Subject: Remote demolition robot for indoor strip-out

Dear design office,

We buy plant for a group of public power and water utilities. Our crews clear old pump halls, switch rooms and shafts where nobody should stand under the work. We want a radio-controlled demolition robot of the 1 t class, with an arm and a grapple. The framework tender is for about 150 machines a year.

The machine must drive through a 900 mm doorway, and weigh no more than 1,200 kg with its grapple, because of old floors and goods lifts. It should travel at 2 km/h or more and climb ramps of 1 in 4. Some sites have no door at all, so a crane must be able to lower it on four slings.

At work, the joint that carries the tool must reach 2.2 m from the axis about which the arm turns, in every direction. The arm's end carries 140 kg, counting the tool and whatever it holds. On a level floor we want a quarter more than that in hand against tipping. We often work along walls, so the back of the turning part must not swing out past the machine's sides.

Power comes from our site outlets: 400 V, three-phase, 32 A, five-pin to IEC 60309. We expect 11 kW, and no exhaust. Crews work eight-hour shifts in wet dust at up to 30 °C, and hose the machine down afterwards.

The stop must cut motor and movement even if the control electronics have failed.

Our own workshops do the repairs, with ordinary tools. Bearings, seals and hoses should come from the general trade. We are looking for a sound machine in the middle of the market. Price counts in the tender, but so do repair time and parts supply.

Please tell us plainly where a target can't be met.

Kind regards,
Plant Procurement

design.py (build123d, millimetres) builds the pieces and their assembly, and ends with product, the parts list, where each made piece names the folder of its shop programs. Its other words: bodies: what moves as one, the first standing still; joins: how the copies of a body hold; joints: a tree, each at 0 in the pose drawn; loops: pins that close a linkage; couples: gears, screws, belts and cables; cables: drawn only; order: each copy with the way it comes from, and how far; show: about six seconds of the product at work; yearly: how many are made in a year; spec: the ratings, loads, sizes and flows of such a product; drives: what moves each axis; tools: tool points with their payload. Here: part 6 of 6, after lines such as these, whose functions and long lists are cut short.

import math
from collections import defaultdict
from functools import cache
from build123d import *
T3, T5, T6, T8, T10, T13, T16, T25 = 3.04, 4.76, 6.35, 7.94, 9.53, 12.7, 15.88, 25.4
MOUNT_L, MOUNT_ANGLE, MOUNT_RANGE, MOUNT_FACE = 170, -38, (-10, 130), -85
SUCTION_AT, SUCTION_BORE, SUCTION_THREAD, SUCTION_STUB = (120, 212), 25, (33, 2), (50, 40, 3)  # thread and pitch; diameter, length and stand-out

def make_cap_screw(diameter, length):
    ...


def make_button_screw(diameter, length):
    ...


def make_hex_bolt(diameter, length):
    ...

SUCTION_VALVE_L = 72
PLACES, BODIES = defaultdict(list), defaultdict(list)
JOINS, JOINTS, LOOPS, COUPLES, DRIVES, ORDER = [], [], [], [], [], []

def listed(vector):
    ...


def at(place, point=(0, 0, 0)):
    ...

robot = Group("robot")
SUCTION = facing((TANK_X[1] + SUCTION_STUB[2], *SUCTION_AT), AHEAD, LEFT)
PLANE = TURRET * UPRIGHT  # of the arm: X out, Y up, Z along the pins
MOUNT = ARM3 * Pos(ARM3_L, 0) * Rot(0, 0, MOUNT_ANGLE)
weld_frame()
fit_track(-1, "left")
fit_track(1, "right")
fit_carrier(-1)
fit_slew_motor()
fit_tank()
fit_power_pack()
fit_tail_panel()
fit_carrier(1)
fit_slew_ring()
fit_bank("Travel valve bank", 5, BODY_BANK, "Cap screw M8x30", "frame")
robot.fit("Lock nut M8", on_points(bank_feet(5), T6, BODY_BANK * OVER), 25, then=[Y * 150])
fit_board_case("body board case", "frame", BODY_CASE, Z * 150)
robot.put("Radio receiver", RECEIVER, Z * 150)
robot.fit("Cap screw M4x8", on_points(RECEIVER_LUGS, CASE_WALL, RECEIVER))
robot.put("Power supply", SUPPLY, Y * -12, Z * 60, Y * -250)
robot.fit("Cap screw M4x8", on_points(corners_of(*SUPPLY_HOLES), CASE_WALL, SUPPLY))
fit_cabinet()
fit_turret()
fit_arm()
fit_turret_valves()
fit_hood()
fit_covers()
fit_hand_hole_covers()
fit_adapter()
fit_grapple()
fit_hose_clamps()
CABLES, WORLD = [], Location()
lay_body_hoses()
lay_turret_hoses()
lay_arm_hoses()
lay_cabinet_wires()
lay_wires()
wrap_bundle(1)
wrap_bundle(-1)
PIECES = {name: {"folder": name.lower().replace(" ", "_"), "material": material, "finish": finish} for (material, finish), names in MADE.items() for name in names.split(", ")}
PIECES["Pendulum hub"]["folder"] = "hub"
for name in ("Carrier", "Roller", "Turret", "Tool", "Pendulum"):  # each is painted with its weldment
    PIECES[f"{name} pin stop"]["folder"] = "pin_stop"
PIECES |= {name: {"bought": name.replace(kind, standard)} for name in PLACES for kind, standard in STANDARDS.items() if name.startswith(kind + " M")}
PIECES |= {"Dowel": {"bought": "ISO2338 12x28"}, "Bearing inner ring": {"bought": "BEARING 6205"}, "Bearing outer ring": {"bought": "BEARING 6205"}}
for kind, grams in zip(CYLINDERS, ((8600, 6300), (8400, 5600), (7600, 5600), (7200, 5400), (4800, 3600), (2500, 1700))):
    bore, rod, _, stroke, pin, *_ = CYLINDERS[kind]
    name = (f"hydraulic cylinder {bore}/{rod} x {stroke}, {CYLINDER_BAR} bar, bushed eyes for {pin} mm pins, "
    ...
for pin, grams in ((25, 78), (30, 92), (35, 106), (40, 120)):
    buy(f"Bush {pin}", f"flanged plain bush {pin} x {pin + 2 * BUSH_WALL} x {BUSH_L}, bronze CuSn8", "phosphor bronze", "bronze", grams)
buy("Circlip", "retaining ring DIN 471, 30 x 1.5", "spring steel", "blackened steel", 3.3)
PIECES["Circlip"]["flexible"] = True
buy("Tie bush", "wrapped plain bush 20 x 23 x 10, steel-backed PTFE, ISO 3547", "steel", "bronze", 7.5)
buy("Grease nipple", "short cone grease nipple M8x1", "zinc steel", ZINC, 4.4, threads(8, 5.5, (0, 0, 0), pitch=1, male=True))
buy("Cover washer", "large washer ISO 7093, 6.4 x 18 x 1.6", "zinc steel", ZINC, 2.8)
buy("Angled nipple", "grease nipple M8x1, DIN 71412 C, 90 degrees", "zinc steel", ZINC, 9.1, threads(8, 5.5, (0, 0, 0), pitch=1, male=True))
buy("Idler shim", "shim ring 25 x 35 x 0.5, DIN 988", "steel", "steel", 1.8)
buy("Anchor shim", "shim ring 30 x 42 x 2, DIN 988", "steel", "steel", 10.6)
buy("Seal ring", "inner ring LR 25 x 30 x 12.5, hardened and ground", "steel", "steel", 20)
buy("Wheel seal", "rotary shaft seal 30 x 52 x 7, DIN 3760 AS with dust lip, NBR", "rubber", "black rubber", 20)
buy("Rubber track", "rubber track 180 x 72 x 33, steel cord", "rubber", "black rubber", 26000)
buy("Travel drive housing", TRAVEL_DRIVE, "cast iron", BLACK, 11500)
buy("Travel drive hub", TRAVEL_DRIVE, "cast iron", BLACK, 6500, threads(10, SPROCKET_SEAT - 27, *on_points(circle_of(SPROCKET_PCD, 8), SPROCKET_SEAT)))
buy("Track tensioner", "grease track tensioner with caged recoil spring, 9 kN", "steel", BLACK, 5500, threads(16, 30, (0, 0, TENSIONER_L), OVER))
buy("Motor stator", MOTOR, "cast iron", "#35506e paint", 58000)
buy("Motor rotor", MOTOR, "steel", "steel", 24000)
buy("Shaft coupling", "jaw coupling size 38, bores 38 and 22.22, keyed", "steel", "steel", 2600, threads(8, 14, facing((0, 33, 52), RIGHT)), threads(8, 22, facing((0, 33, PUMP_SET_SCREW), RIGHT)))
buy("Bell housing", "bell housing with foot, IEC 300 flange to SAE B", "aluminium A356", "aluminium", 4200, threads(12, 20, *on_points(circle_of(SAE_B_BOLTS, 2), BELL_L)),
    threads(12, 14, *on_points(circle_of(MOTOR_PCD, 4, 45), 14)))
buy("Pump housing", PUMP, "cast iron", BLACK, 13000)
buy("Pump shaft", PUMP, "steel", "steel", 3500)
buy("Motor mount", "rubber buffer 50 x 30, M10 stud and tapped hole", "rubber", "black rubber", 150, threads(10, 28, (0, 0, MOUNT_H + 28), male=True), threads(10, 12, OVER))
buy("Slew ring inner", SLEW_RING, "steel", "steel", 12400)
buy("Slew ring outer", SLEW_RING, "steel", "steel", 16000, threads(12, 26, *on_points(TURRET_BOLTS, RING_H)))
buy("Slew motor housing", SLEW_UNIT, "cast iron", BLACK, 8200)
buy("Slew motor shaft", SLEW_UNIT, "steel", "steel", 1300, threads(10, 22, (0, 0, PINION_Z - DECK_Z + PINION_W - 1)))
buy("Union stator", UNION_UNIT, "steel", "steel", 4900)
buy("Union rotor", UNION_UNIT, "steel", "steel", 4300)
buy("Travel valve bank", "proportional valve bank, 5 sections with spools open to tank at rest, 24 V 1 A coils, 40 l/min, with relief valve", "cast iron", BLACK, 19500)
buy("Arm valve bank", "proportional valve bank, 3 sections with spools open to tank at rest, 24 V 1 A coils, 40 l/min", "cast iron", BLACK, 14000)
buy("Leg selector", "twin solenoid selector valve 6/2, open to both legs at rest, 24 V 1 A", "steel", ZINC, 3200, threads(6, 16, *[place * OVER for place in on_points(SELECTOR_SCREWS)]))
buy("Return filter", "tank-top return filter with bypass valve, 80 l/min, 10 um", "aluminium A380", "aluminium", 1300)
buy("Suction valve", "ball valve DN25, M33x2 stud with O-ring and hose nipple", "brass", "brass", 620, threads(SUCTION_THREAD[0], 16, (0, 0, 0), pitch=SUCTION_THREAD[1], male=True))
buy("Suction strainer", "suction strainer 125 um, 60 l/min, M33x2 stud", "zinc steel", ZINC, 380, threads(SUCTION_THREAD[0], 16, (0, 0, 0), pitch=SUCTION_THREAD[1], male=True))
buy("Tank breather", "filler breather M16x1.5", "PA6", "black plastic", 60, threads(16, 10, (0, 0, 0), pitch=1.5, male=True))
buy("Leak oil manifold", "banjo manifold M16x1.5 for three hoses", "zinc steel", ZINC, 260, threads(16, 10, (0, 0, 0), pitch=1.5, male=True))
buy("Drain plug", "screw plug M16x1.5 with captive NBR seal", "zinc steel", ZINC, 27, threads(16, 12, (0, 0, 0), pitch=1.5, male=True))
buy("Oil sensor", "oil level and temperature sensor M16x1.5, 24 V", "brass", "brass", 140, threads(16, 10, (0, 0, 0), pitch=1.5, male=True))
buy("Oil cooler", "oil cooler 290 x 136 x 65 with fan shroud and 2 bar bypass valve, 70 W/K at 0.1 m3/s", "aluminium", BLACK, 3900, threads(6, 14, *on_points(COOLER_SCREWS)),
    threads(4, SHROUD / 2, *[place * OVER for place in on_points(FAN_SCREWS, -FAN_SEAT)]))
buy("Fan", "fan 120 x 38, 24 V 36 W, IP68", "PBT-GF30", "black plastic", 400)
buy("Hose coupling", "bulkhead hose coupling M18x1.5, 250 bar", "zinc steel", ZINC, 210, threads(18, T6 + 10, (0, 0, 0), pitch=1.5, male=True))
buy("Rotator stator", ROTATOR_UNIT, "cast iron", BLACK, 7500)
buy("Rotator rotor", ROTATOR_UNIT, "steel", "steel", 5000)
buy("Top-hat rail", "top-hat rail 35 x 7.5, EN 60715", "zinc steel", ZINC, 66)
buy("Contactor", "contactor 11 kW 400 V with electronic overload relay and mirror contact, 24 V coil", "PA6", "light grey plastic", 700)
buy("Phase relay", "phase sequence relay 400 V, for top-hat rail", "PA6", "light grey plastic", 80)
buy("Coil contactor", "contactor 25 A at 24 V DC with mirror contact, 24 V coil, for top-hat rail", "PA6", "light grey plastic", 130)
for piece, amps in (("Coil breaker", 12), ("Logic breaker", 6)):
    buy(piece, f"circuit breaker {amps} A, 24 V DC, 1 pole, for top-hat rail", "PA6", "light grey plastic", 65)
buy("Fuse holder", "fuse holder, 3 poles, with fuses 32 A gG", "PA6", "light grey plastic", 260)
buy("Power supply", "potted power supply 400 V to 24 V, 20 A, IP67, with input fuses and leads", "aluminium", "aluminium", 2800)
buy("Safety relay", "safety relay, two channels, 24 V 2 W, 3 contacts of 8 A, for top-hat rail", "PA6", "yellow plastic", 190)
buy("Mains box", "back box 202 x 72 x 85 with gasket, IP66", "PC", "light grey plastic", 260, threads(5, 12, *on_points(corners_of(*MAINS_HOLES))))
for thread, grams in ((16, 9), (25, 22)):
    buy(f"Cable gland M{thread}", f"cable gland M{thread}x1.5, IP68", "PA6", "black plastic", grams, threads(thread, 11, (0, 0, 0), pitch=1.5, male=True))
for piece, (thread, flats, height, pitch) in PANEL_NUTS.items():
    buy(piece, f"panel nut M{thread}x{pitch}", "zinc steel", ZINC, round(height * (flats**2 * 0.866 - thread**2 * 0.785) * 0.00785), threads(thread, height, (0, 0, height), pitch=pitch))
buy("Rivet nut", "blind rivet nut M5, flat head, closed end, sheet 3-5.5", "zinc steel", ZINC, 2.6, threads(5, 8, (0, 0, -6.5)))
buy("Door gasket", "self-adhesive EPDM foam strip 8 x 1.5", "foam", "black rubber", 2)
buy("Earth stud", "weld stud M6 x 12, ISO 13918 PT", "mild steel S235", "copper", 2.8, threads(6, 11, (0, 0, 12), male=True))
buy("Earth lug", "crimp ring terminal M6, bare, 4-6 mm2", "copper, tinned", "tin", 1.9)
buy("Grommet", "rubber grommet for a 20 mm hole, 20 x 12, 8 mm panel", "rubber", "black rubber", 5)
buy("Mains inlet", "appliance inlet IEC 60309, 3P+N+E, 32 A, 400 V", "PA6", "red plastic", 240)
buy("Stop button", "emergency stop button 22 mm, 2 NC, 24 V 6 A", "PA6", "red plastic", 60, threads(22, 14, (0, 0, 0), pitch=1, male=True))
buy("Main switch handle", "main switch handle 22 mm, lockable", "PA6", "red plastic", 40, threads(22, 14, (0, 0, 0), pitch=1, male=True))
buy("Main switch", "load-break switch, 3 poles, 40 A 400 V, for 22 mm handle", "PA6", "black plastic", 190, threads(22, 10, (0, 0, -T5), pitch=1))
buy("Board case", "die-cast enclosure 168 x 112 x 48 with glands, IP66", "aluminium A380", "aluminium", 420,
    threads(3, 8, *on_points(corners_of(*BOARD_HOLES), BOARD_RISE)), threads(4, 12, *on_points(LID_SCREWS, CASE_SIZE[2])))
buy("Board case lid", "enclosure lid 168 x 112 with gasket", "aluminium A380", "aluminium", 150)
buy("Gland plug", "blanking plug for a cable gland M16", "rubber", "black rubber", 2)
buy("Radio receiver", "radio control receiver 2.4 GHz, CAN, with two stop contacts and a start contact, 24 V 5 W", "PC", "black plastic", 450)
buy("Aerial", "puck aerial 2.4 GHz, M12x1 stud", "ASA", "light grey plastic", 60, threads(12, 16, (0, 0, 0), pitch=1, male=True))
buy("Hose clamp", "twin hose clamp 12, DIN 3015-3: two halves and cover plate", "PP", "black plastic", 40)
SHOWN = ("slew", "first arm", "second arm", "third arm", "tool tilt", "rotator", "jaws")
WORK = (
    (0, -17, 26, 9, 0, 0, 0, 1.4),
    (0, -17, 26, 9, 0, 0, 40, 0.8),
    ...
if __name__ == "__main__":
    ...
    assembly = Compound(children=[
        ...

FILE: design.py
        *[place * make_button_screw(5, 12) for place in PLACES["Button screw M5x12"]],  # Button screw M5x12
        *[place * make_button_screw(6, 10) for place in PLACES["Button screw M6x10"]],  # Button screw M6x10
        *[place * make_button_screw(5, 16) for place in PLACES["Button screw M5x16"]],  # Button screw M5x16
        *[place * make_cap_screw(12, 50) for place in PLACES["Cap screw M12x50"]],  # Cap screw M12x50
        *[place * make_cap_screw(6, 20) for place in PLACES["Cap screw M6x20"]],  # Cap screw M6x20
        *[place * make_button_screw(10, 40) for place in PLACES["Button screw M10x40"]],  # Button screw M10x40
        *[place * make_button_screw(6, 40) for place in PLACES["Button screw M6x40"]],  # Button screw M6x40
        *[place * make_button_screw(6, 16) for place in PLACES["Button screw M6x16"]],  # Button screw M6x16
        *[place * make_hex_bolt(16, 30) for place in PLACES["Bolt M16x30"]],  # Bolt M16x30
    ])

product = {
    "name": "Remote demolition robot with grapple",
    "yearly": 150,

    "pieces": PIECES,
    "bodies": dict(BODIES),
    "joins": JOINS,
    "joints": JOINTS,
    "loops": LOOPS,
    "couples": COUPLES,
    "drives": DRIVES,
    # Rails   400 V 3~ 22 A: mains inlet > main switch (both in the mains box) > fuses 32 A > contactor > motor, on 4 mm2: cables of 4 x 4 mm2 (12 mm), and three single cores (4 mm)
    #         for each link in box and cabinet. Fuses > phase relay (3 mm), which lets the contactor close; fuses > power supply (7 mm), which has its own input fuses.
    #         Earth: from the inlet to a stud on the tail panel and one on the frame; by the cables' earth core to the cabinet's stud and the motor (green, 4 mm2).
    #         24 V 20 A: power supply > the two breakers in the cabinet (8 mm).
    #         24 V 5 A, for logic, fans, receiver and sensors: logic breaker 6 A > safety relay's terminals > body board J1.6 (9 mm, 5 A fuse) > J2 > slip ring > turret board J1 (8 mm).
    #         24 V 10 A, for all valve coils: coil breaker 12 A > coil contactor 25 A > J1.1 (the same cable) > a 7.5 A fuse and a high-side switch for each row of coils > J2 > turret board.
    #         Each rail has its return, on a 12 A pin (J1.5, J1.2). The CAN pair goes with them.
    #         5 V 0.5 A and 3.3 V: converter and regulator on each board, for gate drivers, controller, current amplifiers and CAN transceiver.
    # Stop    The safety relay's two channels run through the stop button's two contacts (6 mm cable) and the receiver's two stop contacts (8 mm, with its supply, start contact and CAN),
    #         which open on the operator's stop, on loss of radio, and when a board reports a fault or falls silent. The relay then drops the motor's contactor and the coils',
    #         whatever the boards do; its contacts carry only their two coils, under 1 A, behind the logic breaker. It comes back only on the operator's start, with both mirror contacts closed.
    #         A coil is switched at both ends. A board that finds an output low which it doesn't drive opens its high-side switches within 10 ms, and reports the fault.
    # Body board, 16 protected outputs of 2 A with current sensing: 10 coils of the travel bank (9 mm loom), 2 coils on each leg selector (4 mm; the rear pair comes by that loom),
    #         two fans (6 mm, 4 mm). J4: oil level and temperature switches (4 mm). Aerial: 4 mm.
    # Turret board: 6 coils on each arm bank (8 mm looms): reach, fold, jaws; lift, tilt, rotator. J2 and J3: the stroke sensors of the reach and lift cylinders (5 mm).
    #         Each gland takes one cable; the plugs have screw terminals, and go on behind the gland.
    # Brakes of the travel drives and the slew motor are spring-applied and lifted by working pressure. No other axis has a sensor.
    #         A double counterbalance valve on each barrel holds its cylinder; over 210 bar it lets the oil go, by the spool at rest, to the tank. The cylinders are rated 250 bar.
    # Oil     Tank > strainer > valve > pump > travel bank, and through the union > arm banks, in DN12; to the arm's cylinders in DN10. Back from each bank in DN16; union > cooler >
    #         filter > tank in DN19. Cooler and filter have bypass valves for cold oil. The load signal leaves each arm bank's outlet, and takes the union's shuttle valve and third way
    #         and the travel bank to the pump; leak oil of pump and travel drives goes straight to the tank.
    "cables": CABLES,
    "order": ORDER + robot.steps,
    "tools": [{"on": "Mount plate-1", "at": listed(at(PLANE * MOUNT, (MOUNT_L / 2, MOUNT_FACE - T16))), "payload_kg": 140}],
    "show": [{"move": dict(zip(SHOWN, pose), swing=-sum(pose[1:5]), sway=0), "seconds": seconds} for *pose, seconds in WORK],
    "spec": {"grams": 1045000, "volts": 400, "watts": 11000,  # 970 kg, and an estimated 75 kg for adapter, rotator and grapple
             "flows": [{"of": "oil", "bar": 0.3, "in": listed(at(SUCTION, (0, 0, -SUCTION_STUB[1] - 5))), "out": listed(at(SUCTION, (0, 0, SUCTION_VALVE_L - 4))), "bore": SUCTION_BORE}]},
}
